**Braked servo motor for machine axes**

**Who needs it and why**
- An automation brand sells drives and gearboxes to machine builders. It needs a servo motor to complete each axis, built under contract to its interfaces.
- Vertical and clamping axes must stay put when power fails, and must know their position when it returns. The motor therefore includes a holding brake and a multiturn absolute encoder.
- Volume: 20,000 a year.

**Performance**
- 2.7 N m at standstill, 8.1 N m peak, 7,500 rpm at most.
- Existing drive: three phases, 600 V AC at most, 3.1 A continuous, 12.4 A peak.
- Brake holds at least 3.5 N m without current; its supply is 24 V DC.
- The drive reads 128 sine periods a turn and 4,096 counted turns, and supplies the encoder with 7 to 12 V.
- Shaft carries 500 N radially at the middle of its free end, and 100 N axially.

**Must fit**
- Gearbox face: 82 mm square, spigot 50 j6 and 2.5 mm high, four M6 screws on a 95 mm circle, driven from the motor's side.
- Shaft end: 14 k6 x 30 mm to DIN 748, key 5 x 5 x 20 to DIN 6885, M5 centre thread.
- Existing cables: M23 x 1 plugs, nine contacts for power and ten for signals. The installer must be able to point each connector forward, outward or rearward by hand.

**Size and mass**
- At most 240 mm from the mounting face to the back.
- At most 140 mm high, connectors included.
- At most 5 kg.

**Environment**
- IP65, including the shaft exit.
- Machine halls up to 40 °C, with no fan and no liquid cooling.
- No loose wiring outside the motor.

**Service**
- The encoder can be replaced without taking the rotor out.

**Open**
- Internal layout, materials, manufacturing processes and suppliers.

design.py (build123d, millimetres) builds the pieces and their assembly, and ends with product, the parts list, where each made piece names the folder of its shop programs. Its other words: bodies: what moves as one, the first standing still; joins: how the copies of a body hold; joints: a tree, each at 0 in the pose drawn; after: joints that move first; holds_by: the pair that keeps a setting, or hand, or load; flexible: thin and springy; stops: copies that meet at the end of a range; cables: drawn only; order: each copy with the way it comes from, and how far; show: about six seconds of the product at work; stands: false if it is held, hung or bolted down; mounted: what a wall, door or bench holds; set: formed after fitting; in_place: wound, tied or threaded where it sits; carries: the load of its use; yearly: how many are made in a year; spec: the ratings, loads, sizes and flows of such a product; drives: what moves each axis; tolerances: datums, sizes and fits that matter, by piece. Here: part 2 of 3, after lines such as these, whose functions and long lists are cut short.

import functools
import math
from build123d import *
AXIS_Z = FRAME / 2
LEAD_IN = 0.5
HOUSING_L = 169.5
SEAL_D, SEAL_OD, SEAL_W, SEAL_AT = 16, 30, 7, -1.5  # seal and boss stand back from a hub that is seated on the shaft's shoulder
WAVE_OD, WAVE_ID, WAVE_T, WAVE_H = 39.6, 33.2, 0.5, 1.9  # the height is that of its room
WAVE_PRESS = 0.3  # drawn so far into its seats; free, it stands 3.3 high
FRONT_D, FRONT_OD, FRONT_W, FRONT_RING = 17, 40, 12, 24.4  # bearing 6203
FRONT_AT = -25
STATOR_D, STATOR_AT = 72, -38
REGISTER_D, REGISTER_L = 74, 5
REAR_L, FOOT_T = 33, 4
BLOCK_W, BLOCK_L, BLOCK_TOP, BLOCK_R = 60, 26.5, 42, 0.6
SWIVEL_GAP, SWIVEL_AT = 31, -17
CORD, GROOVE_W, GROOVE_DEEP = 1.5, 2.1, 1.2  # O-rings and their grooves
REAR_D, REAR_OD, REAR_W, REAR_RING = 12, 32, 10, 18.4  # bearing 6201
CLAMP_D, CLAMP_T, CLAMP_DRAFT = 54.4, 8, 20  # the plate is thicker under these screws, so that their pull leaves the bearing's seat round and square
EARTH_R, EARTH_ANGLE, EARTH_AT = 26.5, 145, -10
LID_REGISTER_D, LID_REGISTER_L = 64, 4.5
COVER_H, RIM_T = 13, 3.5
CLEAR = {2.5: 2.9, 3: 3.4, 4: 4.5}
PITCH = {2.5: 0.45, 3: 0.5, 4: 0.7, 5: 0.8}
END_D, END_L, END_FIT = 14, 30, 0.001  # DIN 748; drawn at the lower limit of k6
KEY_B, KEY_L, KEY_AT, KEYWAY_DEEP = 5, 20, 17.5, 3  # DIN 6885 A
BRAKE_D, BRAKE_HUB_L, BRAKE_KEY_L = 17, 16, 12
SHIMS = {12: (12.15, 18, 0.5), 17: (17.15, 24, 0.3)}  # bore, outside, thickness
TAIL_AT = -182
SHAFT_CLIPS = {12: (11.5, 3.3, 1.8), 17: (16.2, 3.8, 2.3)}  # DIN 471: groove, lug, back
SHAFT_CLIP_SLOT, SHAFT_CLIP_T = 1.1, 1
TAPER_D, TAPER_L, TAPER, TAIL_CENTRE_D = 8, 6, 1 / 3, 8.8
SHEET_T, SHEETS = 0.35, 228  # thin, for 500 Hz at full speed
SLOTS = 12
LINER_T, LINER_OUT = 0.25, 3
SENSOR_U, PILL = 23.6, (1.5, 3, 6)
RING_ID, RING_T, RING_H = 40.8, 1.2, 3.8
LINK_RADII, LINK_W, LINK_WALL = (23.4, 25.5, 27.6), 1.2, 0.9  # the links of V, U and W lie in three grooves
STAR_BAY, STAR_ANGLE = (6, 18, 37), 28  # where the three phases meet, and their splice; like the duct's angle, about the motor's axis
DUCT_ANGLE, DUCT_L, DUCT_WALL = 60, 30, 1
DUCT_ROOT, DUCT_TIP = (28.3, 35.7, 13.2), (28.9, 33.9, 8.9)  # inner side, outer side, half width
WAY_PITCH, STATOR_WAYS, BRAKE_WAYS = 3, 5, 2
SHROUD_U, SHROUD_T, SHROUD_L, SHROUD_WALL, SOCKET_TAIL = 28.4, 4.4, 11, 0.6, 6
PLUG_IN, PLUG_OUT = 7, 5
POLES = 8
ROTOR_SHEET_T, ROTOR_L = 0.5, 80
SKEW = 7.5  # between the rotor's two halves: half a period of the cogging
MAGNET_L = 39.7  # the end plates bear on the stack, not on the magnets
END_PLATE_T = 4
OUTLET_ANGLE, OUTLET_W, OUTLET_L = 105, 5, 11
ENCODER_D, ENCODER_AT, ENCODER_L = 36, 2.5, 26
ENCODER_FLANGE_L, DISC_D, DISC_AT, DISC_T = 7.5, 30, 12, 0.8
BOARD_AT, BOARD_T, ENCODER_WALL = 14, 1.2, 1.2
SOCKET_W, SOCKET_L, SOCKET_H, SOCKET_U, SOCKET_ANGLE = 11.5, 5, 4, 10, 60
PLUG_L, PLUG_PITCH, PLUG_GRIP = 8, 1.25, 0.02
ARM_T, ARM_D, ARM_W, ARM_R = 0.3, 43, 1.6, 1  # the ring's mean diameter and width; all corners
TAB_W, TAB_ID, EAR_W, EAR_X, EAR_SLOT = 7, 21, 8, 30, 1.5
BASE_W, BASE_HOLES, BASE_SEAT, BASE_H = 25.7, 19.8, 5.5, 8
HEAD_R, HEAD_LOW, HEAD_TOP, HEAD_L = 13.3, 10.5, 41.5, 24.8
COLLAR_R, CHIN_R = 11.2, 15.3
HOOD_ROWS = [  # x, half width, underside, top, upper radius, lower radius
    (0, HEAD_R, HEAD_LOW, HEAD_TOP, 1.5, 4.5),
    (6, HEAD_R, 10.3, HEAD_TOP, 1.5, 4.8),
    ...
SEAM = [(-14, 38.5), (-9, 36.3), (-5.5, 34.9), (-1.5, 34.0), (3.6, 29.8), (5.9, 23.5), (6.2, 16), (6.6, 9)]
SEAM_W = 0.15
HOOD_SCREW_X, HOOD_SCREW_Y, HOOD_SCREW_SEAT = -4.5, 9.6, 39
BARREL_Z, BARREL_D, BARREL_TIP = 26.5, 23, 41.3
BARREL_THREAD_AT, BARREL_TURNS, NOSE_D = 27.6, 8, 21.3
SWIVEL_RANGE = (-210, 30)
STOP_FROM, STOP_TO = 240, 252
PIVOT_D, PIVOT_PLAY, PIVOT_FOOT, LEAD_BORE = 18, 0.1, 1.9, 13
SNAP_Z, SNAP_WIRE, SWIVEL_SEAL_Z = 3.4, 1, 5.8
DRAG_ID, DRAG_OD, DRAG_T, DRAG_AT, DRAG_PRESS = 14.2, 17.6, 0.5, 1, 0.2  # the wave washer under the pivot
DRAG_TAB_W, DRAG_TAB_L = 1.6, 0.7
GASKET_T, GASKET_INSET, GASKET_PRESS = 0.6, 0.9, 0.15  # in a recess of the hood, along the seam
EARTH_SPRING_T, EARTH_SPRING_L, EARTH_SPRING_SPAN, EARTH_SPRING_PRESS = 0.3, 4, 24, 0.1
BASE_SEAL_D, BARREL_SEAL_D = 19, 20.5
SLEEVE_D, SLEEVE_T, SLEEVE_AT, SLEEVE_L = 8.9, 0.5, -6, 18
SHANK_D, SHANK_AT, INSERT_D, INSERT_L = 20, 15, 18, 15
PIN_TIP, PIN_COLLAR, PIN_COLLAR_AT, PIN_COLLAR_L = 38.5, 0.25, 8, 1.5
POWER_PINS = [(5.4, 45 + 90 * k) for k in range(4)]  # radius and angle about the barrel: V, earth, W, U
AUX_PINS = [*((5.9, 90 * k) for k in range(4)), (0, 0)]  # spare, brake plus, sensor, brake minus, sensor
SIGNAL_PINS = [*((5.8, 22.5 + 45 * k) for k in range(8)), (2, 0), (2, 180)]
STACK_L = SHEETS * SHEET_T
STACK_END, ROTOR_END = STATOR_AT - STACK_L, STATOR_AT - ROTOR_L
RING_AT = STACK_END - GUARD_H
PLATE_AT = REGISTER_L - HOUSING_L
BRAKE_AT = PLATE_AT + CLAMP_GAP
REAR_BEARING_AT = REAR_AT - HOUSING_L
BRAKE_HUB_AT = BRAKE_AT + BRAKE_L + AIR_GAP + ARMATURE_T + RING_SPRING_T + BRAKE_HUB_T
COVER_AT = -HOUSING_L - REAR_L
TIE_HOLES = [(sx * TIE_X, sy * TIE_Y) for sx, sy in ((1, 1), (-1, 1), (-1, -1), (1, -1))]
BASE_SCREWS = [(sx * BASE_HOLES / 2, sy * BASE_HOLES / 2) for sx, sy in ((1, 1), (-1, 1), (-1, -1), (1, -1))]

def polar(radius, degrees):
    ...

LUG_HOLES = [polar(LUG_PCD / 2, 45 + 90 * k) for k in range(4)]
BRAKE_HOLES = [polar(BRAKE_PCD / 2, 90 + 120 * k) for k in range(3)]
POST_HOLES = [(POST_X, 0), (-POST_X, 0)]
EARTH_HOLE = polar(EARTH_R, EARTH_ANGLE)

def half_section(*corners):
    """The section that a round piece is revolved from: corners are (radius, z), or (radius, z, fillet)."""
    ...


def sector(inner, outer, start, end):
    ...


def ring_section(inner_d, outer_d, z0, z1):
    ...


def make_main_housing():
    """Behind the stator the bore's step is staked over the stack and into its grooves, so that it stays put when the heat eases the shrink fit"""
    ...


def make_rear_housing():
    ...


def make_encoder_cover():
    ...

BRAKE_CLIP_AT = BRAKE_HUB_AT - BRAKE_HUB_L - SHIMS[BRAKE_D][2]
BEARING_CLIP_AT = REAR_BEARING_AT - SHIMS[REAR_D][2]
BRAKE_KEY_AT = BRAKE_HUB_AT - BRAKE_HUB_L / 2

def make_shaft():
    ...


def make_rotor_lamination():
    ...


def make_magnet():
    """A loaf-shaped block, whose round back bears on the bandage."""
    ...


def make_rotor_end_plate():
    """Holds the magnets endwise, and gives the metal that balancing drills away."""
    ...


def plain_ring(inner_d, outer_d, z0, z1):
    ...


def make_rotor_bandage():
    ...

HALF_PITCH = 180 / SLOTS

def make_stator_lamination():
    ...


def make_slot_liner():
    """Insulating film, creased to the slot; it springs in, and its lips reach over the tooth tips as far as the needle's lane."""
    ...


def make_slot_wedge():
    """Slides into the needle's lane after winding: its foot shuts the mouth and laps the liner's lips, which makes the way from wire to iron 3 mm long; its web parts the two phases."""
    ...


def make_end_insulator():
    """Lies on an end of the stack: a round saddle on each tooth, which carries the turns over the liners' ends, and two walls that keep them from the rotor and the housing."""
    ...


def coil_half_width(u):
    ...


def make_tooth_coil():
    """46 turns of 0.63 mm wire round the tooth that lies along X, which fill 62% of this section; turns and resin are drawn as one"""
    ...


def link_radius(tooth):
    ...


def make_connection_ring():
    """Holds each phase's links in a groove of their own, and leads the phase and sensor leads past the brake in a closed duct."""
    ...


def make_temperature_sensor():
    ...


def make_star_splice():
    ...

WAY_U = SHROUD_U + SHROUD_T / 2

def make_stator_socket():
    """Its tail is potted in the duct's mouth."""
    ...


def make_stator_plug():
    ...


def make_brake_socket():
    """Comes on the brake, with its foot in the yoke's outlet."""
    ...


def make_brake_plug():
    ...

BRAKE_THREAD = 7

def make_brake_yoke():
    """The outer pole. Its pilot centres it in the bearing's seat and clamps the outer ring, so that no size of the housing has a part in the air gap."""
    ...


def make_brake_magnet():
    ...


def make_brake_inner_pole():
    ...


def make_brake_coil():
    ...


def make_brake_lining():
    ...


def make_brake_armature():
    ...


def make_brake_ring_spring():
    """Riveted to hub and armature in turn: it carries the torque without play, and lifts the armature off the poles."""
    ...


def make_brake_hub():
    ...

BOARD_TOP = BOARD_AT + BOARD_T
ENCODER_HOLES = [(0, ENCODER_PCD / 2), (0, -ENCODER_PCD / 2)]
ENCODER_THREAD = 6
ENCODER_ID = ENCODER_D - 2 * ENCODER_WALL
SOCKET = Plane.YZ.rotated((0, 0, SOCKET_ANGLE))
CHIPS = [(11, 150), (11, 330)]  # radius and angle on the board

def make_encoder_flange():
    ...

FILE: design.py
def make_encoder_shaft():
    r, reach, bore, back = TAPER_D / 2, TAPER_L - 0.5, CLEAR[3] / 2, ENCODER_AT + ENCODER_FLANGE_L
    with BuildPart() as shaft:
        revolve(
            half_section(
                (bore, -reach), (r - reach * TAPER / 2, -reach), (r, 0), (r, ENCODER_AT - 1), (r + 1.5, ENCODER_AT - 1), (r + 1.5, ENCODER_AT - 0.1), (r, ENCODER_AT - 0.1),
                (r, back + 0.1), (r + 3, back + 0.1), (r + 3, DISC_AT), (r, DISC_AT), (r, BOARD_AT), (bore, BOARD_AT),
            ),
            Axis.Z,
        )
    return shaft.part


def make_code_disc():
    return plain_ring(TAPER_D, DISC_D, DISC_AT, DISC_AT + DISC_T)


def make_encoder_board():
    return plain_ring(TAPER_D + 2, ENCODER_ID, BOARD_AT, BOARD_TOP)


def make_encoder_chip():
    with BuildPart() as chip:
        Box(6, 6, 1.2, align=(Align.CENTER, Align.CENTER, Align.MIN))
    return chip.part


def make_turn_counter():
    """The sealed gear train that counts 4096 turns."""
    with BuildPart() as counter:
        extrude(Plane.XY.offset(BOARD_TOP) * sector(TAPER_D / 2 + 1.5, ENCODER_ID / 2 - 1, 185, 295), amount=9)
        fillet(counter.edges().filter_by(Axis.Z), 1.5)
    return counter.part


def socket_section(u, margin):
    with BuildSketch(SOCKET.offset(u)) as section:
        with Locations((0, BOARD_TOP + SOCKET_H / 2)):
            Rectangle(SOCKET_W + 2 * margin, SOCKET_H + 2 * margin)
            if margin < 0:
                with Locations((SOCKET_W / 2 + margin, SOCKET_H / 2 + margin)):
                    Rectangle(1.2, 1.2, rotation=45, mode=Mode.SUBTRACT)  # the cut corner keys the plug
    return section.sketch


def make_encoder_socket():
    with BuildPart() as socket:
        extrude(socket_section(SOCKET_U, 0), amount=SOCKET_L)
        extrude(socket_section(SOCKET_U + 1, -0.6), amount=SOCKET_L, mode=Mode.SUBTRACT)
    return socket.part


def make_encoder_plug():
    with BuildPart() as plug:
        extrude(socket_section(SOCKET_U + 1, -0.6 + PLUG_GRIP), amount=PLUG_L)
    return plug.part


def make_encoder_cap():
    top = ENCODER_AT + ENCODER_L
    with BuildPart() as cap:
        revolve(half_section((ENCODER_ID / 2, BOARD_AT), (ENCODER_D / 2, BOARD_AT), (ENCODER_D / 2, top, 2), (3.5, top), (3.5, top - ENCODER_WALL), (ENCODER_ID / 2, top - ENCODER_WALL, 0.8)), Axis.Z)
        extrude(socket_section(SOCKET_U, 0.3), amount=ENCODER_D / 2, mode=Mode.SUBTRACT)
    return cap.part


def make_torque_arm():
    """A flat gimbal: two tabs lie on the encoder and two ears on the posts, with a narrow free ring between them. It gives 1.5 N/mm along the shaft and 540 N m/rad about it; the ears' slots let it be screwed down unstrained."""
    with BuildPart() as arm:
        with BuildSketch(Plane.XY.offset(ENCODER_AT)) as plan:
            Circle((ARM_D + ARM_W) / 2)
            Rectangle(2 * EAR_X, EAR_W)
            with BuildSketch(mode=Mode.SUBTRACT):
                Circle((ARM_D - ARM_W) / 2)
                with PolarLocations(TAB_ID / 2, 2, 90):
                    Rectangle(ARM_D, TAB_W, align=(Align.MIN, Align.CENTER), mode=Mode.SUBTRACT)
            fillet(plan.vertices(), ARM_R)
            with Locations(*ENCODER_HOLES):
                Circle(CLEAR[2.5] / 2, mode=Mode.SUBTRACT)
            with Locations(*POST_HOLES):
                SlotCenterToCenter(EAR_SLOT, CLEAR[3], rotation=90, mode=Mode.SUBTRACT)
        extrude(amount=-ARM_T)
    return arm.part


# ---------------------------------------------------------------- connectors, bought


def drag_tabs(z, play):
    """Two tabs at the troughs of the swivel's wave washer key it to the base."""
    with BuildSketch(Plane.XY.offset(z)) as tabs:
        with PolarLocations(DRAG_ID / 2, 2, 45):
            Rectangle(DRAG_T + 8 * play, DRAG_TAB_W + 2 * play)
    return tabs.sketch


def make_connector_base():
    with BuildPart() as base:
        with BuildSketch():
            RectangleRounded(BASE_W, BASE_W, 0.8)
        extrude(amount=BASE_H)
        fillet(base.edges().group_by(Axis.Z)[-1], 0.7)
        with BuildSketch(Plane.XY.offset(BASE_SEAT)):
            for x, y in BASE_SCREWS:
                with Locations((1.3 * x, 1.3 * y)):
                    RectangleRounded(0.3 * BASE_HOLES + 6, 0.3 * BASE_HOLES + 6, 3)
        extrude(amount=BASE_H, mode=Mode.SUBTRACT)
        with BuildSketch(Plane.XY.offset(BASE_SEAT)):  # the swivel's stop
            add(sector(COLLAR_R + 0.3, CHIN_R - 0.3, STOP_FROM, STOP_TO))
            Rectangle(BASE_W, BASE_W, mode=Mode.INTERSECT)
        extrude(amount=HEAD_LOW - 0.2 - BASE_SEAT)
        bore = PIVOT_D / 2
        revolve(half_section((0, 0), (LEAD_BORE / 2 + 0.5, 0), (LEAD_BORE / 2 + 0.5, DRAG_AT), (bore, DRAG_AT), (bore, BASE_H - LEAD_IN), (bore + 0.3, BASE_H), (0, BASE_H)), Axis.Z, mode=Mode.SUBTRACT)
        extrude(drag_tabs(0, 0.05), amount=DRAG_AT, mode=Mode.SUBTRACT)
        revolve(ring_section(0, PIVOT_D + SNAP_WIRE, SNAP_Z - SNAP_WIRE / 2, SNAP_Z + SNAP_WIRE / 2), Axis.Z, mode=Mode.SUBTRACT)
        revolve(ring_section(BASE_SEAL_D, BASE_SEAL_D + 2 * GROOVE_W, 0, GROOVE_DEEP), Axis.Z, mode=Mode.SUBTRACT)
        with Locations(Plane.XY.offset(BASE_SEAT)), Locations(*BASE_SCREWS):
            Hole(CLEAR[3] / 2, BASE_SEAT)
    return base.part


def head_section(x, half, low, top, upper_r, lower_r):
    with BuildSketch(Plane.YZ.offset(x)) as section:
        with Locations((0, (low + top) / 2)):
            Rectangle(2 * half, top - low)
        fillet(section.vertices().group_by(Axis.Y)[-1], upper_r)
        fillet(section.vertices().group_by(Axis.Y)[0], lower_r)
    return section.sketch


@functools.cache
def connector_head():
    """The angled head in one: an upright round back that flows into the barrel, hollowed for the leads."""
    upper_r, lower_r = HOOD_ROWS[0][4:]
    with BuildPart() as head:
        loft([head_section(*row) for row in HOOD_ROWS])
        revolve(half_section((0, HEAD_LOW), (HEAD_R, HEAD_LOW, lower_r), (HEAD_R, HEAD_TOP, upper_r), (0, HEAD_TOP)).rotate(Axis.Z, 90), Axis.Z, 180)
        revolve(ring_section(0, 2 * CHIN_R, 0, HEAD_LOW + 0.1), Axis.Z, mode=Mode.SUBTRACT)
        with BuildSketch(Plane.XZ):
            with Locations((-LEAD_BORE / 2, HEAD_LOW + 2.5)):
                Rectangle(SHANK_AT + LEAD_BORE / 2 - 1, BARREL_Z + INSERT_D / 2 - HEAD_LOW - 3, align=Align.MIN)
        extrude(amount=LEAD_BORE / 2 + 0.5, both=True, mode=Mode.SUBTRACT)
        with BuildSketch(Plane.YZ.offset(SHANK_AT - 6)):
            with Locations((0, BARREL_Z)):
                Circle(INSERT_D / 2 - 0.5)
        extrude(amount=6, mode=Mode.SUBTRACT)
        with BuildSketch(Plane.YZ.offset(SHANK_AT)):
            with Locations((0, BARREL_Z)):
                Circle(SHANK_D / 2)
        extrude(amount=HEAD_L, mode=Mode.SUBTRACT)
    return head.part


def behind_seam(lift=0):
    """All that lies behind and below the seam between elbow and hood."""
    with BuildPart() as region:
        with BuildSketch(Plane.XZ):
            with BuildLine():
                seam = Spline(*[(x + lift, z + lift) for x, z in SEAM])
                Polyline(seam @ 1, ((seam @ 1).X, 0), (-2 * HEAD_R, 0), (-2 * HEAD_R, (seam @ 0).Y), seam @ 0)
            make_face()
        extrude(amount=2 * HEAD_R, both=True)
    return region.part


HOOD_SCREWS = [(HOOD_SCREW_X, side * HOOD_SCREW_Y, HOOD_SCREW_SEAT) for side in (1, -1)]


def gasket_bed(lift):
    """All that lies inside the head's skin and within lift of the elbow: along the seam, and on over the collar."""
    _, half, low, top, upper_r, lower_r = HOOD_ROWS[0]
    with BuildPart() as bed:
        with BuildSketch():
            Circle(half - GASKET_INSET)
            Rectangle(half, 2 * (half - GASKET_INSET), align=(Align.MIN, Align.CENTER))
        extrude(amount=top - upper_r)
        revolve(half_section((COLLAR_R - GASKET_INSET, 0), (2 * half, 0), (2 * half, low + 2 * lower_r), (half, low + lower_r), (COLLAR_R - GASKET_INSET, low + 1)), Axis.Z, mode=Mode.SUBTRACT)
        add(behind_seam(lift), mode=Mode.INTERSECT)
        revolve(ring_section(0, 2 * (COLLAR_R - GASKET_INSET), 0, low + 0.1 + lift), Axis.Z)
    return bed.part


def make_hood_gasket():
    """Moulded to the seam, and drawn as far into the elbow as the hood squeezes it."""
    with BuildPart() as gasket:
        add(gasket_bed(GASKET_T))
        add(connector_head(), mode=Mode.INTERSECT)
        add(behind_seam(-GASKET_PRESS), mode=Mode.SUBTRACT)
        revolve(ring_section(0, LEAD_BORE - 0.2, 0, BARREL_Z), Axis.Z, mode=Mode.SUBTRACT)
        with Locations(*HOOD_SCREWS):
            Hole(CLEAR[2.5] / 2, 8)
    return gasket.part


def make_connector_elbow():
    pivot, groove = (PIVOT_D - PIVOT_PLAY) / 2, PIVOT_D / 2 - GROOVE_DEEP
    with BuildPart() as elbow:
        add(connector_head())
        add(behind_seam(), mode=Mode.INTERSECT)
        revolve(half_section((0, PIVOT_FOOT), (pivot - 0.3, PIVOT_FOOT), (pivot, PIVOT_FOOT + 0.3), (pivot, BASE_H), (COLLAR_R, BASE_H), (COLLAR_R, HEAD_LOW + 0.1), (0, HEAD_LOW + 0.1)), Axis.Z)
        revolve(ring_section(2 * groove, PIVOT_D, SWIVEL_SEAL_Z - GROOVE_W / 2, SWIVEL_SEAL_Z + GROOVE_W / 2), Axis.Z, mode=Mode.SUBTRACT)
        revolve(ring_section(PIVOT_D - 2 * SNAP_WIRE - 0.2, PIVOT_D, SNAP_Z - SNAP_WIRE / 2, SNAP_Z + SNAP_WIRE / 2), Axis.Z, mode=Mode.SUBTRACT)
        with BuildSketch(Plane.XY.offset(BASE_H + 0.2)):  # the lug that meets the stop at both ends of the swivel
            add(sector(COLLAR_R - 1, HEAD_R - 1, STOP_TO - SWIVEL_RANGE[0] - 360, STOP_FROM - SWIVEL_RANGE[1]))
        extrude(amount=HEAD_LOW - BASE_H + 2)
        revolve(ring_section(0, LEAD_BORE - 0.2, 0, BARREL_Z), Axis.Z, mode=Mode.SUBTRACT)
        with Locations(*HOOD_SCREWS):
            Hole(2.5 / 2, 11)
    return elbow.part


def make_connector_hood():
    with BuildPart() as hood:
        add(connector_head())
        add(behind_seam(SEAM_W), mode=Mode.SUBTRACT)
        add(gasket_bed(GASKET_T), mode=Mode.SUBTRACT)
        with BuildSketch(Plane.XY.offset(HEAD_TOP - 3)):  # the arrow that shows how the plug goes on
            Polygon((HEAD_L - 13, 0), (HEAD_L - 1.2, -1.3), (HEAD_L - 1.2, 1.3), align=None)
        extrude(amount=2.3)
        with BuildSketch(Plane.XY.offset(HOOD_SCREW_SEAT)):
            for x, y, _ in HOOD_SCREWS:
                with Locations((x, y + math.copysign(3, y))):
                    SlotCenterToCenter(6, 6.2, rotation=90)
            with Locations((3.2 - HEAD_R, 0)):
                Circle(1.4)
        extrude(amount=HEAD_TOP, mode=Mode.SUBTRACT)
        with Locations(*HOOD_SCREWS):
            Hole(CLEAR[2.5] / 2, 8)
    return hood.part


def make_connector_barrel():
    """About its own Z, which is the connector's X: an O-ring groove, the M23 x 1 thread with two flats, and a plain nose."""
    crest, root, nose = BARREL_D / 2, BARREL_D / 2 - 0.55, NOSE_D / 2
    thread = [p for k in range(BARREL_TURNS) for p in ((root, BARREL_THREAD_AT + k), (crest, BARREL_THREAD_AT + k + 0.4), (crest, BARREL_THREAD_AT + k + 0.6))]
    seat = [(SHANK_D / 2, SHANK_AT), (SHANK_D / 2, HEAD_L), (crest, HEAD_L), (crest, HEAD_L + 0.6), (BARREL_SEAL_D / 2, HEAD_L + 0.6), (BARREL_SEAL_D / 2, HEAD_L + 2.2), (crest, HEAD_L + 2.2), (crest, HEAD_L + 2.5)]
    tip = [(nose, BARREL_THREAD_AT + BARREL_TURNS), (nose, BARREL_TIP - 0.3), (nose - 0.3, BARREL_TIP), (INSERT_D / 2 + 0.5, BARREL_TIP), (INSERT_D / 2, BARREL_TIP - 0.8), (INSERT_D / 2, SHANK_AT)]
    with BuildPart() as barrel:
        revolve(half_section(*seat, *thread, *tip), Axis.Z)
        with BuildSketch(Plane.XY.offset(BARREL_THREAD_AT)):
            with PolarLocations(root + 0.15, 2):
                Rectangle(2, BARREL_D, align=(Align.MIN, Align.CENTER))
        extrude(amount=BARREL_TURNS, mode=Mode.SUBTRACT)
        with BuildSketch(Plane.XY.offset(SHANK_AT + INSERT_L)):  # the key that turns the plug the right way
            with Locations((0, INSERT_D / 2)):
                Rectangle(2, 2)
        extrude(amount=BARREL_TIP - SHANK_AT - INSERT_L - 1)
    return barrel.part


def contact_insert(large, small):
    with BuildPart() as insert:
        Cylinder(INSERT_D / 2, INSERT_L, align=(Align.CENTER, Align.CENTER, Align.MIN))
        for pins, d in ((large, 2), (small, 1)):
            for pin in pins:
                with Locations(polar(*pin)):
                    add(contact_pin(d), mode=Mode.SUBTRACT)
    return insert.part


def make_earth_spring():
    """Grips the earth contact and presses on the barrel's bore, which earths the shell."""
    (radius, angle), shoe = POWER_PINS[1], INSERT_D / 2 + EARTH_SPRING_PRESS
    with BuildPart() as spring:
        with BuildSketch():
            add(sector(shoe - EARTH_SPRING_T, shoe, angle - EARTH_SPRING_SPAN / 2, angle + EARTH_SPRING_SPAN / 2))
            with PolarLocations(radius, 1, angle):
                Rectangle(shoe - radius - EARTH_SPRING_T / 2, EARTH_SPRING_T, align=(Align.MIN, Align.CENTER))
                Circle(1 + EARTH_SPRING_T)
                Circle(1, mode=Mode.SUBTRACT)
        extrude(amount=EARTH_SPRING_L)
    return spring.part


def make_power_insert():
    with BuildPart() as insert:
        add(contact_insert(POWER_PINS, AUX_PINS))
        add(make_earth_spring(), mode=Mode.SUBTRACT)
    return insert.part


def make_signal_insert():
    return contact_insert([], SIGNAL_PINS)


def contact_pin(d):
    """The collar snaps into the insert."""
    length = PIN_TIP - SHANK_AT
    with BuildPart() as pin:
        revolve(half_section((0, 0), (d / 2, 0), (d / 2, length, 0.4 * d), (0, length)), Axis.Z)
        revolve(ring_section(0, d + 2 * PIN_COLLAR, PIN_COLLAR_AT, PIN_COLLAR_AT + PIN_COLLAR_L), Axis.Z)
    return pin.part


def make_power_contact():
    return contact_pin(2)


def make_signal_contact():
    return contact_pin(1)


def make_lead_sleeve():
    """Gathers the leads and keeps them from chafing where the head swivels."""
    return plain_ring(SLEEVE_D, SLEEVE_D + 2 * SLEEVE_T, 0, SLEEVE_L)


def make_snap_ring():
    with BuildPart() as ring:
        with BuildSketch(Plane.XZ):
            with Locations((PIVOT_D / 2, 0)):
                Circle(SNAP_WIRE / 2)
        revolve(axis=Axis.Z, revolution_arc=330)
    return ring.part


# ---------------------------------------------------------------- standard parts


def socket_screw(d, length, head_d, head_h, key, crown=0.15):
    tip = 0.12 * d
    with BuildPart() as screw:
        revolve(half_section((0, -length), (d / 2 - tip, -length), (d / 2, tip - length), (d / 2, 0), (head_d / 2, 0), (head_d / 2, head_h, crown * d), (0, head_h)), Axis.Z)
        with BuildSketch(Plane.XY.offset(head_h)):
            RegularPolygon(key / 2, 6, major_radius=False)
        extrude(amount=-0.6 * head_h, mode=Mode.SUBTRACT)
    return screw.part


def make_housing_screw():
    return socket_screw(4, 12, 7.6, 2.2, 2.5, 0.45)  # ISO 7380 M4 x 12


def make_long_screw():
    return socket_screw(3, 10, 5.6, 2.4, 2.4, 0.4)  # ISO 14583 M3 x 10; its six-lobed socket is a hexagon here


def make_brake_screw():
    return socket_screw(3, 12, 5.6, 2.4, 2.4, 0.4)  # ISO 14583 M3 x 12; its six-lobed socket is a hexagon here


def make_short_screw():
    return socket_screw(3, 6, 5.6, 2.4, 2.4, 0.4)  # ISO 14583 M3 x 6; its six-lobed socket is a hexagon here


def make_taper_screw():
    return socket_screw(3, 25, 5.5, 3, 2.5)  # ISO 4762 M3 x 25


def make_arm_screw():
    return socket_screw(2.5, 5, 4.5, 1.85, 2)  # ISO 14580 M2.5 x 5; its six-lobed socket is a hexagon here


def make_hood_screw():
    return socket_screw(2.5, 10, 5, 2.1, 2, 0.4)  # ISO 14583 M2.5 x 10; its six-lobed socket is a hexagon here


def ball_circle(d, od):
    """The radii of a bearing's pitch circle and of its balls."""
    return (d + od) / 4, 0.145 * (od - d)


def inner_ring(d, ring_d, od, width):
    (pitch, ball), c = ball_circle(d, od), 0.5
    with BuildPart() as ring:
        revolve(half_section((d / 2 + c, 0), (ring_d / 2, 0), (ring_d / 2, width), (d / 2 + c, width), (d / 2, width - c), (d / 2, c)), Axis.Z)
        with Locations((0, 0, width / 2)):
            Torus(pitch, ball + 0.02, mode=Mode.SUBTRACT)
    return ring.part


def outer_ring(d, ring_d, od, width):
    """With both seals, and the balls and their cage as one ring"""
    (pitch, ball), lip, land, c = ball_circle(d, od), ring_d / 2 + 0.25, (d + od - ring_d) / 2, 0.4
    side = [(land, 3 * c), (lip, 3 * c), (lip, c), (land, c), (land, 0), (od / 2 - c, 0), (od / 2, c)]
    with BuildPart() as ring:
        revolve(half_section(*side, *[(r, width - z) for r, z in side[::-1]]), Axis.Z)
        with Locations((0, 0, width / 2)):
            Torus(pitch, ball)
    return ring.part


def make_front_bearing_inner():
    return inner_ring(FRONT_D, FRONT_RING, FRONT_OD, FRONT_W)


def make_front_bearing_outer():
    return outer_ring(FRONT_D, FRONT_RING, FRONT_OD, FRONT_W)


def make_rear_bearing_inner():
    return inner_ring(REAR_D, REAR_RING, REAR_OD, REAR_W)


def make_rear_bearing_outer():
    return outer_ring(REAR_D, REAR_RING, REAR_OD, REAR_W)


def make_shaft_seal():
    """Its closed back is z = 0; the lip and its spring face the outside."""
    r, h, w = SEAL_D / 2, (SEAL_OD - SEAL_D) / 2, SEAL_W
    case = [(0.93, 0), (1, 0.1), (1, 0.9), (0.93, 1), (0.76, 1), (0.72, 0.95), (0.72, 0.28)]
    lip = [(0.3, 0.28), (0.25, 0.42), (0.3, 0.56), (0.3, 0.76), (0.36, 0.8), (0.36, 0.88), (0.3, 0.95), (0.23, 0.95), (0, 0.72), (0.205, 0.28), (0.22, 0)]
    with BuildPart() as seal:
        revolve(half_section(*[(r + a * h, b * w) for a, b in case], *[(r + a * w, b * w) for a, b in lip]), Axis.Z)
        with Locations((0, 0, 0.66 * w)):
            Torus(r + 0.34 * w, 0.07 * w)  # the garter spring
    return seal.part


def wave_washer(inner_d, outer_d, thickness, height, waves):
    wave = (height - thickness) / 2
    rims = [Edge.make_spline([(*polar(d / 2, a), wave + wave * math.cos(math.radians(waves * a))) for a in range(0, 360, 10)], periodic=True) for d in (inner_d, outer_d)]
    with BuildPart() as washer:
        extrude(Face.make_surface_from_curves(*rims), amount=thickness, dir=(0, 0, 1))
    return washer.part


def make_wave_spring():
    return wave_washer(WAVE_ID, WAVE_OD, WAVE_T, WAVE_H + WAVE_PRESS, 3)


def make_swivel_spring():
    """Presses the pivot against its snap ring: the friction keeps the setting, and the contact joins head and base."""
    with BuildPart() as spring:
        add(wave_washer(DRAG_ID, DRAG_OD, DRAG_T, PIVOT_FOOT - DRAG_AT + DRAG_PRESS, 4))
        extrude(drag_tabs(DRAG_T - 0.1, 0), amount=-DRAG_T - DRAG_TAB_L + 0.1)
    return spring.part


def shaft_circlip(d):
    groove, lug, back = SHAFT_CLIPS[d]
    inner, hole, wide, gap = groove / 2, 1.7, 3.4, 3.3
    across = (gap + wide) / 2
    down = math.sqrt((inner + lug - hole) ** 2 - across**2)
    with BuildPart() as ring:
        with BuildSketch() as flat:
            with Locations((0, 0.2 * back)):
                Circle(inner + 0.8 * back)
            with Locations((-across, -0.6 * inner), (across, -0.6 * inner)):
                Rectangle(wide, inner + lug, align=(Align.CENTER, Align.MAX))
            Circle(inner + lug, mode=Mode.INTERSECT)
            Circle(inner, mode=Mode.SUBTRACT)
            Rectangle(gap, inner + 2 * lug, align=(Align.CENTER, Align.MAX), mode=Mode.SUBTRACT)
            fillet(flat.vertices(), 0.15 * back)
            with Locations((-across, -down), (across, -down)):
                Circle(hole / 2, mode=Mode.SUBTRACT)
        extrude(amount=SHAFT_CLIP_T)
    return ring.part


def make_bearing_circlip():
    return shaft_circlip(REAR_D)


def make_brake_circlip():
    return shaft_circlip(BRAKE_D)


def shim_ring(d):
    bore, outside, thickness = SHIMS[d]
    return plain_ring(bore, outside, 0, thickness)


def make_bearing_shim():
    return shim_ring(REAR_D)


def make_brake_shim():
    return shim_ring(BRAKE_D)


def parallel_key(length):
    with BuildPart() as key:
        with BuildSketch():
            SlotOverall(length, KEY_B)
        extrude(amount=KEY_B)
        chamfer(key.edges().group_by(Axis.Z)[0] + key.edges().group_by(Axis.Z)[-1], 0.3)
    return key.part


def make_output_key():
    return parallel_key(KEY_L)


def make_brake_key():
    return parallel_key(BRAKE_KEY_L)


def o_ring(bore):
    with BuildPart() as ring:
        Torus((bore + CORD) / 2, CORD / 2)
    return ring.part


O_RINGS = {"Housing": REGISTER_D - 2 * GROOVE_DEEP, "Cover": LID_REGISTER_D - 2 * GROOVE_DEEP, "Base": BASE_SEAL_D, "Swivel": PIVOT_D - 2 * GROOVE_DEEP, "Barrel": BARREL_SEAL_D}
LUG_T, LUG_BARREL, LUG_L = 0.75, 3.3, 9
WASHER_T = 0.4


def make_earth_washer():
    """DIN 6798 A 3.2, pressed flat and without its teeth"""
    return plain_ring(3.2, 6, 0, WASHER_T)

def make_earth_lug():
    with BuildPart() as lug:
        with BuildSketch():
            Circle(5.7 / 2)
            Rectangle(LUG_L / 2 + 0.3, 0.85 * LUG_BARREL, align=(Align.MIN, Align.CENTER))
            Circle(3.2 / 2, mode=Mode.SUBTRACT)
        extrude(amount=LUG_T)
        with BuildSketch(Plane.YZ.offset(LUG_L)):
            with Locations((0, LUG_BARREL / 2)):
                Circle(LUG_BARREL / 2)
                Circle(LUG_BARREL / 2 - LUG_T, mode=Mode.SUBTRACT)
        extrude(amount=-LUG_L / 2 - 0.3)
    return lug.part


# ---------------------------------------------------------------- places


def on_axis(x, turn=0):
    """On the motor's axis, with Z toward the shaft's tip and Y up."""
    return Plane((x, 0, AXIS_Z), x_dir=(0, 1, 0), z_dir=(1, 0, 0)).location * Rot(0, 0, turn)


def rearward(x, turn=0):
    """On the motor's axis, with Z toward the cover and Y up."""
    return on_axis(x, turn) * Rot(0, 180, 0)


def at_hole(x, hole):
    """A screw that is driven from the rear."""
    return on_axis(x) * Pos(*hole) * Rot(0, 180, 0)


STACK_MID = STATOR_AT - STACK_L / 2
ENCODER = rearward(TAIL_AT)
POWER, SIGNAL = (Pos(SWIVEL_AT - HOUSING_L, side * SWIVEL_GAP / 2, AXIS_Z + BLOCK_TOP) for side in (1, -1))
BASES = [POWER * Rot(0, 0, 180), SIGNAL]  # each stop lies on its outer side
BARREL = Plane((0, 0, BARREL_Z), x_dir=(0, 1, 0), z_dir=(1, 0, 0)).location
EARTH = at_hole(EARTH_AT - HOUSING_L, EARTH_HOLE) * Rot(0, 0, 180 - EARTH_ANGLE + 100)


def on_key_floor(d, z):
    return Pos(z, 0, AXIS_Z + d / 2 - KEYWAY_DEEP)


def on_tooth(x, angle):
    """On the motor's axis, with Z toward the cover and X at that angle."""
    return on_axis(x, angle) * Rot(180, 0, 0)


RING = on_tooth(RING_AT, DUCT_ANGLE)
STATOR_SOCKET, BRAKE_SOCKET = (on_tooth(RING_AT - DUCT_L, angle) for angle in (DUCT_ANGLE, OUTLET_ANGLE))
SENSOR_TOOTH = round(DUCT_ANGLE * SLOTS / 360)  # the sensor lies along the crown of the coil under the duct
SENSOR = on_tooth(STACK_END - LINER_OUT, DUCT_ANGLE) * Pos(SENSOR_U, 0, coil_half_width(SENSOR_U)) * Rot(0, 90 - HALF_PITCH, 0) * Pos(-PILL[0] / 2, 0)
STAR = on_tooth(RING_AT - RING_T - PILL[0] / 2, STAR_ANGLE) * Pos(sum(LINK_RADII[1:]) / 2 - 0.1, -PILL[2] / 2) * Rot(-90, 0, 0) * Rot(0, 0, 90)
HALVES = (SKEW / 2, -SKEW / 2)  # the turn of the rotor's front and rear half
HALF_SHEETS = round(ROTOR_L / 2 / ROTOR_SHEET_T)


def in_insert(connector, pin):
    return connector * BARREL * Pos(*polar(*pin), SHANK_AT)


# ---------------------------------------------------------------- wiring

REAR, UP = (-1, 0, 0), (0, 0, 1)
LINK_AT, TAIL_ANGLE = RING_AT - RING_T - 1, 4.6
START_R = 31  # where the phase leads leave their coils


def way(x, radius, angle, forward=-1, outward=0, around=0):
    """A point of a lead in the frame, and its direction there."""
    (y, z), (ry, rz) = polar(radius, angle), polar(1, angle)
    return ["frame", [x, y, AXIS_Z + z], [forward, outward * ry - around * rz, outward * rz + around * ry]]


def at(place, point, direction):
    """A point of a lead and its direction there, both given in the axes of a place."""
    return ["frame", list((place * Pos(*point)).position), list(Vector(direction).transform(Plane(place).reverse_transform, is_direction=True))]


def coil_tail(tooth, radius, angle, forward=-1):
    """Where a wire leaves a coil's rear end, at that angle from the tooth's middle."""
    u, t = polar(radius, angle)
    return way(STACK_END - LINER_OUT - math.sqrt(coil_half_width(u) ** 2 - t**2), radius, tooth * 360 / SLOTS + angle, forward)


def into_groove(tooth, side):
    """A coil's finish (side 1) rises through its slot and lies down in its groove; a start (side -1) comes the other way."""
    radius, angle = link_radius(tooth), tooth * 360 / SLOTS + side * TAIL_ANGLE
    return [coil_tail(tooth, radius, side * TAIL_ANGLE, -side), way(LINK_AT + 2.7, radius, angle, -side), way(LINK_AT, radius, angle + side * 6.6, 0, 0, 1)][::side]


def coil_link(tooth):
    """From a coil's finish to the start of the next coil of its phase, three teeth on."""
    return [*into_groove(tooth, 1), *(way(LINK_AT, link_radius(tooth), tooth * 360 / SLOTS + a, 0, 0, 1) for a in (27, 45, 63)), *into_groove(tooth + 3, -1)]


def star_link(tooth):
    """From the finish of a phase's last coil along its groove to the splice."""
    groove = [way(LINK_AT, link_radius(tooth), a, 0, 0, 1) for a in range(tooth * 360 // SLOTS + 21, 360 + STAR_BAY[0] + 1, 15)]
    return [*into_groove(tooth, 1), *groove, at(STAR, (0, 0.9 * (SLOTS - 1 - tooth), PILL[2]), (0, 0, -1))]


def to_contact(connector, body, pin):
    """Up the well, through the swivel and round into the back of a contact."""
    y, z = polar(*pin)
    well, neck = ((connector * Pos(-0.58 * z, 0.64 * y, high)).position for high in (SLEEVE_AT - 1, SLEEVE_AT + SLEEVE_L + 1))
    return [["frame", list(well), UP], [body, list(neck), UP], [body, list(in_insert(connector, pin).position), (1, 0, 0)]]


def way_offset(k, ways):
    return (k - (ways - 1) / 2) * WAY_PITCH


def through_duct(k, u, t):
    """Along the duct, whose middle it passes at (u, t), to the socket's way k."""
    end = way_offset(k, STATOR_WAYS)
    return [at(RING, (u, t, DUCT_L / 2.5), (0, (end - t) / DUCT_L, 1)), at(STATOR_SOCKET, (sum(DUCT_TIP[:2]) / 2, end, -SOCKET_TAIL), (0, 0, 1))]


def phase_lead(tooth, angle, k, t):
    return [coil_tail(tooth, START_R, angle), *through_duct(k, 30.6, t)]


def sensor_lead(side, k):
    return [at(SENSOR, (0, 0.7 * side, PILL[2]), (0, 0, 1)), at(RING, (32.4, 0.7 * side, 2.5), (0, -0.1, 1)), *through_duct(k, 32.9, 0.7 * side - 3)]


def from_plug(socket, k, ways, pin):
    return [at(socket, (WAY_U, way_offset(k, ways), SHROUD_L + PLUG_OUT), (0, 0, 1)), *to_contact(POWER, "power head", pin)]


def brake_lead(k, pin):
    start, *rest = from_plug(BRAKE_SOCKET, k, BRAKE_WAYS, pin)
    return [start, way(-HOUSING_L - 14 - 1.3 * k, WAY_U - 0.6, 88, -0.1, 0, -1), *rest]


def earth_lead(pin):
    mouth = EARTH * Pos(LUG_L, 0, LUG_BARREL / 2)
    return [["frame", list(mouth.position), list(mouth.x_axis.direction)], way(-HOUSING_L - 11, 25.5, 88, -0.25, 0, -1), *to_contact(POWER, "power head", pin)]


def signal_lead(k, pin):
    mouth = ENCODER * SOCKET.location * Pos((k - 3.5) * PLUG_PITCH, BOARD_TOP + SOCKET_H / 2, SOCKET_U + 1 + PLUG_L)
    out = mouth.z_axis.direction
    return [["frame", list(mouth.position), list(out)], ["frame", list(mouth.position + out * 4.5 + Vector(5, 0, 0)), list(out * 0.25 + Vector(1, 0, 0))], *to_contact(SIGNAL, "encoder head", pin)]


def wire(d, colour, through):
    return {"d": d, "finish": colour if colour == "copper" else f"{colour} plastic", "through": through}


# ---------------------------------------------------------------- assembly

if __name__ == "__main__":
    stator_sheet, rotor_sheet, magnet, end_plate = make_stator_lamination(), make_rotor_lamination(), make_magnet(), make_rotor_end_plate()
    liner, wedge, insulator, coil, chip, shim = make_slot_liner(), make_slot_wedge(), make_end_insulator(), make_tooth_coil(), make_encoder_chip(), make_brake_shim()
    base, elbow, hood, barrel, snap_ring = make_connector_base(), make_connector_elbow(), make_connector_hood(), make_connector_barrel(), make_snap_ring()
    power_contact, signal_contact, sleeve, gasket, swivel_spring = make_power_contact(), make_signal_contact(), make_lead_sleeve(), make_hood_gasket(), make_swivel_spring()
    housing_screw, long_screw, short_screw, arm_screw, hood_screw = make_housing_screw(), make_long_screw(), make_short_screw(), make_arm_screw(), make_hood_screw()
    brake_screw = make_brake_screw()
    rings = {name: o_ring(bore) for name, bore in O_RINGS.items()}
    heads, teeth = (POWER, SIGNAL), [k * 360 / SLOTS for k in range(1, SLOTS + 1)]

    assembly = Compound(
        children=[
            on_axis(0) * make_main_housing(),  # Main housing-1
            on_axis(-HOUSING_L) * make_rear_housing(),  # Rear housing-1
            on_axis(COVER_AT) * make_encoder_cover(),  # Encoder cover-1
            on_axis(REGISTER_L / 2 - HOUSING_L) * rings["Housing"],  # Housing O-ring-1
            on_axis(COVER_AT + LID_REGISTER_L / 2) * rings["Cover"],  # Cover O-ring-1
            *[at_hole(-HOUSING_L - FOOT_T, hole) * housing_screw for hole in TIE_HOLES],  # Housing screw
            *[at_hole(COVER_AT - RIM_T, hole) * long_screw for hole in LUG_HOLES],  # Cover screw
            *[on_axis(STATOR_AT - k * SHEET_T) * stator_sheet for k in range(1, SHEETS + 1)],  # Stator lamination
            *[on_axis(STACK_MID, angle + HALF_PITCH) * liner for angle in teeth],  # Slot liner
            *[place * insulator for place in (on_axis(STATOR_AT), rearward(STACK_END))],  # End insulator
            *[on_axis(STACK_MID, angle) * coil for angle in teeth],  # Tooth coil
            *[on_axis(STACK_MID, angle + HALF_PITCH) * wedge for angle in teeth],  # Slot wedge
            SENSOR * make_temperature_sensor(),  # Temperature sensor-1
            RING * make_connection_ring(),  # Connection ring-1
            STAR * make_star_splice(),  # Star splice-1
            STATOR_SOCKET * make_stator_socket(),  # Stator socket-1
            STATOR_SOCKET * make_stator_plug(),  # Stator plug-1
            on_axis(0) * make_shaft(),  # Shaft-1
            on_key_floor(END_D, KEY_AT) * make_output_key(),  # Output key-1
            *[on_axis(STATOR_AT - (k + 1) * ROTOR_SHEET_T, HALVES[k // HALF_SHEETS]) * rotor_sheet for k in range(2 * HALF_SHEETS)],  # Rotor lamination
            *[on_axis(x, turn + pole * 360 / POLES) * magnet for x, turn in zip((STATOR_AT - MAGNET_L, ROTOR_END), HALVES) for pole in range(POLES)],  # Rotor magnet
            *[on_axis(x) * end_plate for x in (STATOR_AT, ROTOR_END - END_PLATE_T)],  # Rotor end plate
            on_axis(ROTOR_END - END_PLATE_T) * make_rotor_bandage(),  # Rotor bandage-1
            on_axis(SEAL_AT - SEAL_W) * make_shaft_seal(),  # Shaft seal-1
            on_axis(FRONT_AT + FRONT_W - WAVE_PRESS / 2) * make_wave_spring(),  # Wave spring-1
            on_axis(FRONT_AT) * make_front_bearing_inner(),  # Front bearing inner-1
            on_axis(FRONT_AT) * make_front_bearing_outer(),  # Front bearing outer-1
            on_axis(REAR_BEARING_AT) * make_rear_bearing_inner(),  # Rear bearing inner-1
            on_axis(REAR_BEARING_AT) * make_rear_bearing_outer(),  # Rear bearing outer-1
            on_axis(BEARING_CLIP_AT) * make_bearing_shim(),  # Bearing shim-1
            on_axis(BEARING_CLIP_AT - SHAFT_CLIP_T) * make_bearing_circlip(),  # Bearing circlip-1
            on_axis(BRAKE_AT) * make_brake_yoke(),  # Brake yoke-1
            on_axis(BRAKE_AT) * make_brake_magnet(),  # Brake magnet-1
            on_axis(BRAKE_AT) * make_brake_inner_pole(),  # Brake inner pole-1
            on_axis(BRAKE_AT) * make_brake_coil(),  # Brake coil-1
            on_axis(BRAKE_AT) * make_brake_lining(),  # Brake lining-1
            BRAKE_SOCKET * make_brake_socket(),  # Brake socket-1
            BRAKE_SOCKET * make_brake_plug(),  # Brake plug-1
            on_axis(BRAKE_AT) * make_brake_armature(),  # Brake armature-1
            on_axis(BRAKE_AT) * make_brake_ring_spring(),  # Brake ring spring-1
            on_axis(BRAKE_AT) * make_brake_hub(),  # Brake hub-1
            *[on_axis(x) * shim for x in (BRAKE_HUB_AT, BRAKE_CLIP_AT)],  # Brake shim
            on_key_floor(BRAKE_D, BRAKE_KEY_AT) * make_brake_key(),  # Brake key-1
            on_axis(BRAKE_CLIP_AT - SHAFT_CLIP_T) * make_brake_circlip(),  # Brake circlip-1
            *[at_hole(PLATE_AT - CLAMP_T, hole) * brake_screw for hole in BRAKE_HOLES],  # Brake screw
            ENCODER * make_encoder_flange(),  # Encoder flange-1
            ENCODER * make_encoder_shaft(),  # Encoder shaft-1
            ENCODER * make_code_disc(),  # Encoder code disc-1
            ENCODER * make_encoder_board(),  # Encoder board-1
            *[ENCODER * Rot(0, 0, angle) * Pos(radius, 0, BOARD_TOP) * chip for radius, angle in CHIPS],  # Encoder chip
            ENCODER * make_turn_counter(),  # Encoder turn counter-1
            ENCODER * make_encoder_socket(),  # Encoder socket-1
            ENCODER * make_encoder_cap(),  # Encoder cap-1
            ENCODER * make_encoder_plug(),  # Encoder plug-1
            ENCODER * Pos(0, 0, BOARD_AT) * make_taper_screw(),  # Taper screw-1
            ENCODER * make_torque_arm(),  # Torque arm-1
            *[ENCODER * Pos(*hole, ENCODER_AT - ARM_T) * Rot(180, 0, 0) * arm_screw for hole in ENCODER_HOLES],  # Arm screw
            *[ENCODER * Pos(*hole, ENCODER_AT) * short_screw for hole in POST_HOLES],  # Ear screw
            EARTH * make_earth_lug(),  # Earth lug-1
            EARTH * Pos(0, 0, LUG_T) * make_earth_washer(),  # Earth washer-1
            EARTH * Pos(0, 0, LUG_T + WASHER_T) * short_screw,  # Earth screw-1
            *[place * base for place in BASES],  # Connector base
            *[place * Pos(0, 0, GROOVE_DEEP / 2) * rings["Base"] for place in BASES],  # Base O-ring
            *[place * Pos(*hole, BASE_SEAT) * long_screw for place in BASES for hole in BASE_SCREWS],  # Base screw
            *[place * Pos(0, 0, SLEEVE_AT) * sleeve for place in heads],  # Lead sleeve
            *[place * Pos(0, 0, DRAG_AT - DRAG_PRESS / 2) * swivel_spring for place in heads],  # Swivel spring
            *[place * elbow for place in heads],  # Connector elbow
            *[place * Pos(0, 0, SNAP_Z) * snap_ring for place in heads],  # Swivel snap ring
            *[place * Pos(0, 0, SWIVEL_SEAL_Z) * rings["Swivel"] for place in heads],  # Swivel O-ring
            *[place * gasket for place in heads],  # Hood gasket
            *[place * hood for place in heads],  # Connector hood
            *[place * Pos(*seat) * hood_screw for place in heads for seat in HOOD_SCREWS],  # Hood screw
            *[place * BARREL * barrel for place in heads],  # Connector barrel
            *[place * BARREL * Pos(0, 0, HEAD_L + 1.4) * rings["Barrel"] for place in heads],  # Barrel O-ring
            in_insert(POWER, (0, 0)) * make_power_insert(),  # Power insert-1
            in_insert(POWER, (0, 0)) * make_earth_spring(),  # Earth spring-1
            in_insert(SIGNAL, (0, 0)) * make_signal_insert(),  # Signal insert-1
            *[in_insert(POWER, pin) * power_contact for pin in POWER_PINS],  # Power contact
            *[in_insert(POWER, pin) * signal_contact for pin in AUX_PINS],  # Auxiliary contact
            *[in_insert(SIGNAL, pin) * signal_contact for pin in SIGNAL_PINS],  # Signal contact
        ]
    )


# ---------------------------------------------------------------- product


def copies(name, last, first=1):
    return [f"{name}-{k}" for k in range(first, last + 1)]


def thread(d, start, end, male=False):
    return {"male": male, "d": d, "pitch": PITCH[d], "from": list(start), "to": list(end)}


def screw(name, d, length, grams, finish="zinc steel"):
    return {"bought": name, "material": "steel", "finish": finish, "grams": grams, "threads": [thread(d, (0, 0, 0), (0, 0, -length), male=True)]}


def unit(name, material, finish, grams, **more):
    return {"bought": name, "material": material, "finish": finish, "grams": grams, **more}


def put(names, way=None, travel=None):
    return {"put": [names] if isinstance(names, str) else names, **({"from": list(way), "travel": travel} if way else {})}


def stacked(names):
    return [put(names[0]), *(put(name, REAR, 5) for name in names[1:])]


BLACK = "#1f1f24 paint"
FRONT = (1, 0, 0)
BRAKE_BODY = "permanent magnet brake 4 N m, 24 V, 0.5 A, pulls in across 0.4 mm, 54 x 18: magnet body with socket"
BRAKE_ROTOR = "permanent magnet brake 4 N m, bore 17: armature on its hub"
ENCODER_UNIT = "optical multiturn absolute encoder 36 mm, 128 sine periods, 4096 turns, 7 to 12 V, 9000 rpm, taper shaft"
SWIVEL_BASE = "M23 connector swivel flange 25.7 mm, IP65, turns at 1.6 N m"
ANGLED_SHELL = "M23 x 1 angled connector shell, IP65"
POWER_INSERT = "M23 power connector insert, 9 pins: 4 x 630 V 23 A and 5 x 250 V 5 A, earth contact sprung to the shell"
SIGNAL_INSERT = "M23 signal connector insert, 10 pins, 160 V 5 A"
LONG_SCREW, SHORT_SCREW = "ISO 14583 M3x10 pan head screw 8.8, thread lock", "ISO 14583 M3x6 pan head screw 8.8, thread lock"
FRONT_BEARING, REAR_BEARING = (f"deep groove ball bearing {size}, sealed, clearance C3, grease for 150 C" for size in ("6203-2RZ, 17 x 40 x 12", "6201-2RZ, 12 x 32 x 10"))

STATOR_SHEETS, ROTOR_SHEETS = copies("Stator lamination", SHEETS), copies("Rotor lamination", 2 * HALF_SHEETS)
LINERS, WEDGES, COILS, MAGNETS = copies("Slot liner", SLOTS), copies("Slot wedge", SLOTS), copies("Tooth coil", SLOTS), copies("Rotor magnet", 2 * POLES)
BRAKE_FIXED = ["Brake yoke-1", "Brake magnet-1", "Brake inner pole-1", "Brake coil-1", "Brake lining-1", "Brake socket-1"]
BRAKE_MOVING = ["Brake hub-1", "Brake ring spring-1", "Brake armature-1"]
ENCODER_FIXED = ["Encoder flange-1", "Encoder board-1", *copies("Encoder chip", len(CHIPS)), "Encoder turn counter-1", "Encoder socket-1", "Encoder cap-1"]
ENCODER_MOVING = ["Encoder shaft-1", "Encoder code disc-1"]
INSERTS = {1: ["Power insert-1", "Earth spring-1", *copies("Power contact", len(POWER_PINS)), *copies("Auxiliary contact", len(AUX_PINS))], 2: ["Signal insert-1", *copies("Signal contact", len(SIGNAL_PINS))]}


def head_copies(k):
    return [*(f"{name}-{k}" for name in ("Connector elbow", "Connector hood", "Hood gasket", "Connector barrel", "Barrel O-ring", "Swivel O-ring", "Swivel snap ring")), *copies("Hood screw", 2 * k, 2 * k - 1), *INSERTS[k]]


def connector_steps(k):
    return [
        {"group": f"base {k}", "steps": [put(f"Connector base-{k}"), put(f"Base O-ring-{k}", (0, 0, -1), 5)]},
        put(f"Lead sleeve-{k}", UP, 20),
        put(f"@base {k}", UP, 20),
        put(copies("Base screw", 4 * k, 4 * k - 3), UP, 20),
    ]


def head_steps(k):
    return [
        {"group": f"elbow {k}", "steps": [put(f"Connector elbow-{k}"), put(f"Swivel O-ring-{k}", (0, 0, -1), 10), put(f"Swivel snap ring-{k}", (0, 0, -1), 10)]},
        put(f"Swivel spring-{k}", UP, 20),
        put(f"@elbow {k}", UP, 20),
        {"group": f"barrel {k}", "steps": [put(f"Connector barrel-{k}"), put(f"Barrel O-ring-{k}", FRONT, 20), put(INSERTS[k], REAR, 30)]},
        {"group": f"hood {k}", "steps": [put(f"Connector hood-{k}"), put(f"@barrel {k}", FRONT, 15), put(f"Hood gasket-{k}", (0, 0, -1), 35)]},
        put(f"@hood {k}", UP, 40),
        put(copies("Hood screw", 2 * k, 2 * k - 1), UP, 15),
    ]


def plug_step(name, socket):
    """In past the chamber's wall, out into the window's groove, and home."""
    return {"put": [name], "path": [[-PLUG_IN - 3, 0, 0], list(socket.x_axis.direction * -SHROUD_T), [-REAR_L, 0, 0]]}


product = {
    "name": "Synchronous servo motor with holding brake",
    "yearly": 20000,
    "pieces": {
        "Main housing": {"folder": "main_housing", "material": "aluminium A380", "finish": BLACK, "set": True},
        "Rear housing": {"folder": "rear_housing", "material": "aluminium A380", "finish": BLACK},
        "Encoder cover": {"folder": "encoder_cover", "material": "aluminium A380", "finish": BLACK},
        "Shaft": {"folder": "shaft", "material": "steel C45", "finish": "bright steel"},
        "Stator lamination": {"folder": "stator_lamination", "material": "electrical steel M270-35A", "finish": "grey steel"},
        "Rotor lamination": {"folder": "rotor_lamination", "material": "electrical steel M400-50A", "finish": "grey steel"},
        "Rotor end plate": {"folder": "rotor_end_plate", "material": "brass C360", "finish": "brass"},
        "End insulator": {"folder": "end_insulator", "material": "PPS-GF40", "finish": "#d9cfa8 plastic"},  # class 155 insulation
        "Slot wedge": {"folder": "slot_wedge", "material": "PPS-GF40", "finish": "#d9cfa8 plastic"},
        "Connection ring": {"folder": "connection_ring", "material": "PPS-GF40", "finish": "#d9cfa8 plastic"},
        "Slot liner": {"folder": "slot_liner", "material": "PET", "finish": "#efe9d6 plastic", "flexible": True},
        "Torque arm": {"folder": "torque_arm", "material": "stainless spring steel 301", "finish": "stainless steel", "flexible": True},
        "Tooth coil": unit("enamelled copper winding wire 0.63 mm, grade 2, class 200, 46 turns, set in resin", "copper", "copper", 28),
        "Rotor magnet": unit("NdFeB N38UH magnet segment 10.5 x 3.6 x 39.7, nickel coated", "NdFeB", "nickel", 10.5),
        "Rotor bandage": unit("glass fibre banding tape in epoxy, class 155, wound 0.35 thick", "glass fibre", "#c9c6a0 plastic", 7),
        "Temperature sensor": unit("KTY84-130 silicon temperature sensor in an insulating sleeve, 2 mA", "polyester", "white plastic", 0.04),
        "Star splice": unit("insulated crimp splice for three winding wires, 20 A", "copper", "blue plastic", 0.13),
        "Stator socket": unit("keyed latching crimp socket, 5 ways, 3 mm pitch, 600 V 8.5 A, 125 C", "PA6-GF30 V0", "black plastic", 1.5),
        "Stator plug": unit("keyed latching crimp plug, 5 ways, 3 mm pitch, 600 V 8.5 A, 125 C", "PA6-GF30 V0", "black plastic", 1.2),
        "Brake plug": unit("keyed latching crimp plug, 2 ways, 3 mm pitch, 8.5 A, 125 C", "PA6-GF30 V0", "black plastic", 0.5),
        "Front bearing inner": unit(FRONT_BEARING, "bearing steel 100Cr6", "bright steel", 18),
        "Front bearing outer": unit(FRONT_BEARING, "bearing steel 100Cr6", "bright steel", 47),
        "Rear bearing inner": unit(REAR_BEARING, "bearing steel 100Cr6", "bright steel", 10),
        "Rear bearing outer": unit(REAR_BEARING, "bearing steel 100Cr6", "bright steel", 27),
        "Shaft seal": unit("rotary shaft seal 16 x 30 x 7, type A, FKM, packed with grease", "rubber FKM", "brown rubber", 7.8),
        "Wave spring": unit("wave spring washer for bearing 6203, 39.6 x 33.2 x 0.5, 3.3 high when free, 70 N at 1.9", "spring steel", "bright steel", 1.4, flexible=True),
        "Bearing circlip": unit("shaft circlip DIN 471 12 x 1, groove 11.5 x 1.1", "spring steel", "blackened spring steel", 0.5),
        "Brake circlip": unit("shaft circlip DIN 471 17 x 1, groove 16.2 x 1.1", "spring steel", "blackened spring steel", 0.8),
        "Bearing shim": unit("shim ring DIN 988 12 x 18 x 0.5", "steel", "bright steel", 0.5),
        "Brake shim": unit("shim ring DIN 988 17 x 24 x 0.3", "steel", "bright steel", 0.5),
        "Output key": unit("parallel key DIN6885 A 5 x 5 x 20, steel C45", "steel C45", "bright steel", 3.7),
        "Brake key": unit("parallel key DIN6885 A 5 x 5 x 12, steel C45", "steel C45", "bright steel", 2.1),
        **{f"{name} O-ring": unit(f"O-ring {bore:g} x {CORD}, FKM, greased", "rubber FKM", "black rubber", round(bore / 95, 1)) for name, bore in O_RINGS.items()},
        "Brake yoke": unit(BRAKE_BODY, "steel", "zinc steel", 110, threads=[thread(3, (*hole, 0), (*hole, BRAKE_THREAD)) for hole in BRAKE_HOLES]),
        "Brake magnet": unit(BRAKE_BODY, "NdFeB", "nickel", 11),
        "Brake inner pole": unit(BRAKE_BODY, "steel", "zinc steel", 34),
        "Brake coil": unit(BRAKE_BODY, "copper", "copper", 39),
        "Brake lining": unit(BRAKE_BODY, "bakelite", "#4a3b2c plastic", 4),
        "Brake socket": unit(BRAKE_BODY, "PA6-GF30 V0", "black plastic", 1),
        "Brake armature": unit(BRAKE_ROTOR, "steel", "blackened steel", 49),
        "Brake ring spring": unit(BRAKE_ROTOR, "spring steel", "bright steel", 4),
        "Brake hub": unit(BRAKE_ROTOR, "steel", "zinc steel", 80),
        "Encoder flange": unit(ENCODER_UNIT, "aluminium", "aluminium", 28, threads=[thread(2.5, (*hole, ENCODER_AT), (*hole, ENCODER_AT + ENCODER_THREAD)) for hole in ENCODER_HOLES]),
        "Encoder shaft": unit(ENCODER_UNIT, "stainless steel", "stainless steel", 8),
        "Encoder code disc": unit(ENCODER_UNIT, "glass", "clear", 1.3),
        "Encoder board": unit(ENCODER_UNIT, "FR4", "#1d6b35 plastic", 3),
        "Encoder chip": unit(ENCODER_UNIT, "epoxy", "black plastic", 0.1),
        "Encoder turn counter": unit(ENCODER_UNIT, "acetal (POM)", "white plastic", 4),
        "Encoder socket": unit(ENCODER_UNIT, "PA6", "#e8dfc4 plastic", 0.3),
        "Encoder cap": unit(ENCODER_UNIT, "aluminium", "aluminium", 8),
        "Encoder plug": unit("keyed crimp plug, 8 ways, 1.25 mm pitch, 1 A", "PA6", "white plastic", 0.3),
        "Lead sleeve": unit("heat-shrink sleeve 12.7 to 6.4 mm, 135 C, 600 V", "polyolefin", "black plastic", 0.3, flexible=True),
        "Earth lug": unit("bare crimp ring terminal DIN 46234 M3, 0.5-1.5 mm2, 19 A", "copper, tinned", "tin", 0.4),
        "Earth washer": unit("serrated lock washer DIN 6798 A 3.2", "spring steel", "zinc steel", 0.06),
        "Connector base": unit(SWIVEL_BASE, "zinc", BLACK, 17),
        "Connector elbow": unit(ANGLED_SHELL, "zinc", BLACK, 35, threads=[thread(2.5, (x, y, z - 5), (x, y, z - 11)) for x, y, z in HOOD_SCREWS]),
        "Connector hood": unit(ANGLED_SHELL, "zinc", BLACK, 45),
        "Hood gasket": unit("moulded seam gasket of the M23 angled connector shell, FKM, 0.75 thick", "rubber FKM", "black rubber", 0.6),
        "Swivel spring": unit("wave spring washer 17.6 x 14.2 x 0.5, four waves, two tabs, 1.1 high when free, 240 N at 0.9", "stainless spring steel 301", "stainless steel", 0.3, flexible=True),
        "Connector barrel": unit("M23 x 1 connector barrel, nickel plated", "brass", "nickel", 21),
        "Swivel snap ring": unit("round wire snap ring 17 x 1", "stainless spring steel 301", "stainless steel", 0.3, flexible=True),
        "Power insert": unit(POWER_INSERT, "PA6-GF30 V0", "#8d8a84 plastic", 5),
        "Earth spring": unit(POWER_INSERT, "phosphor bronze", "tin", 0.12, flexible=True),
        "Power contact": unit(POWER_INSERT, "brass", "gold", 0.6),
        "Auxiliary contact": unit(POWER_INSERT, "brass", "gold", 0.2),
        "Signal insert": unit(SIGNAL_INSERT, "PA6-GF30 V0", "#8d8a84 plastic", 5),
        "Signal contact": unit(SIGNAL_INSERT, "brass", "gold", 0.2),
        "Housing screw": screw("ISO 7380 M4x12 button head socket screw 10.9, thread lock", 4, 12, 1.7, BLACK),
        "Cover screw": screw(LONG_SCREW, 3, 10, 0.8, BLACK),
        "Base screw": screw(LONG_SCREW, 3, 10, 0.8, BLACK),
        "Brake screw": screw("ISO 14583 M3x12 pan head screw 8.8, thread lock", 3, 12, 0.9),
        "Ear screw": screw(SHORT_SCREW, 3, 6, 0.6),
        "Earth screw": screw("ISO 14583 M3x6 pan head screw 8.8", 3, 6, 0.6),
        "Taper screw": screw("ISO 4762 M3x25 socket cap screw 12.9, black oxide, thread lock", 3, 25, 1.7, "blackened steel"),
        "Arm screw": screw("ISO 14580 M2.5x5 cheese head screw, thread lock", 2.5, 5, 0.4),
        "Hood screw": screw("ISO 14583 M2.5x10 pan head screw", 2.5, 10, 0.5, BLACK),
    },
    "bodies": {
        "frame": ["Main housing-1"],
        "rotor": [
            "Shaft-1", "Output key-1", *ROTOR_SHEETS, *MAGNETS, *copies("Rotor end plate", 2), "Rotor bandage-1", "Front bearing inner-1", "Rear bearing inner-1",
            "Bearing shim-1", "Bearing circlip-1", *BRAKE_MOVING, *copies("Brake shim", 2), "Brake key-1", "Brake circlip-1", *ENCODER_MOVING, "Taper screw-1",
        ],
        "power head": head_copies(1),
        "encoder head": head_copies(2),
    },
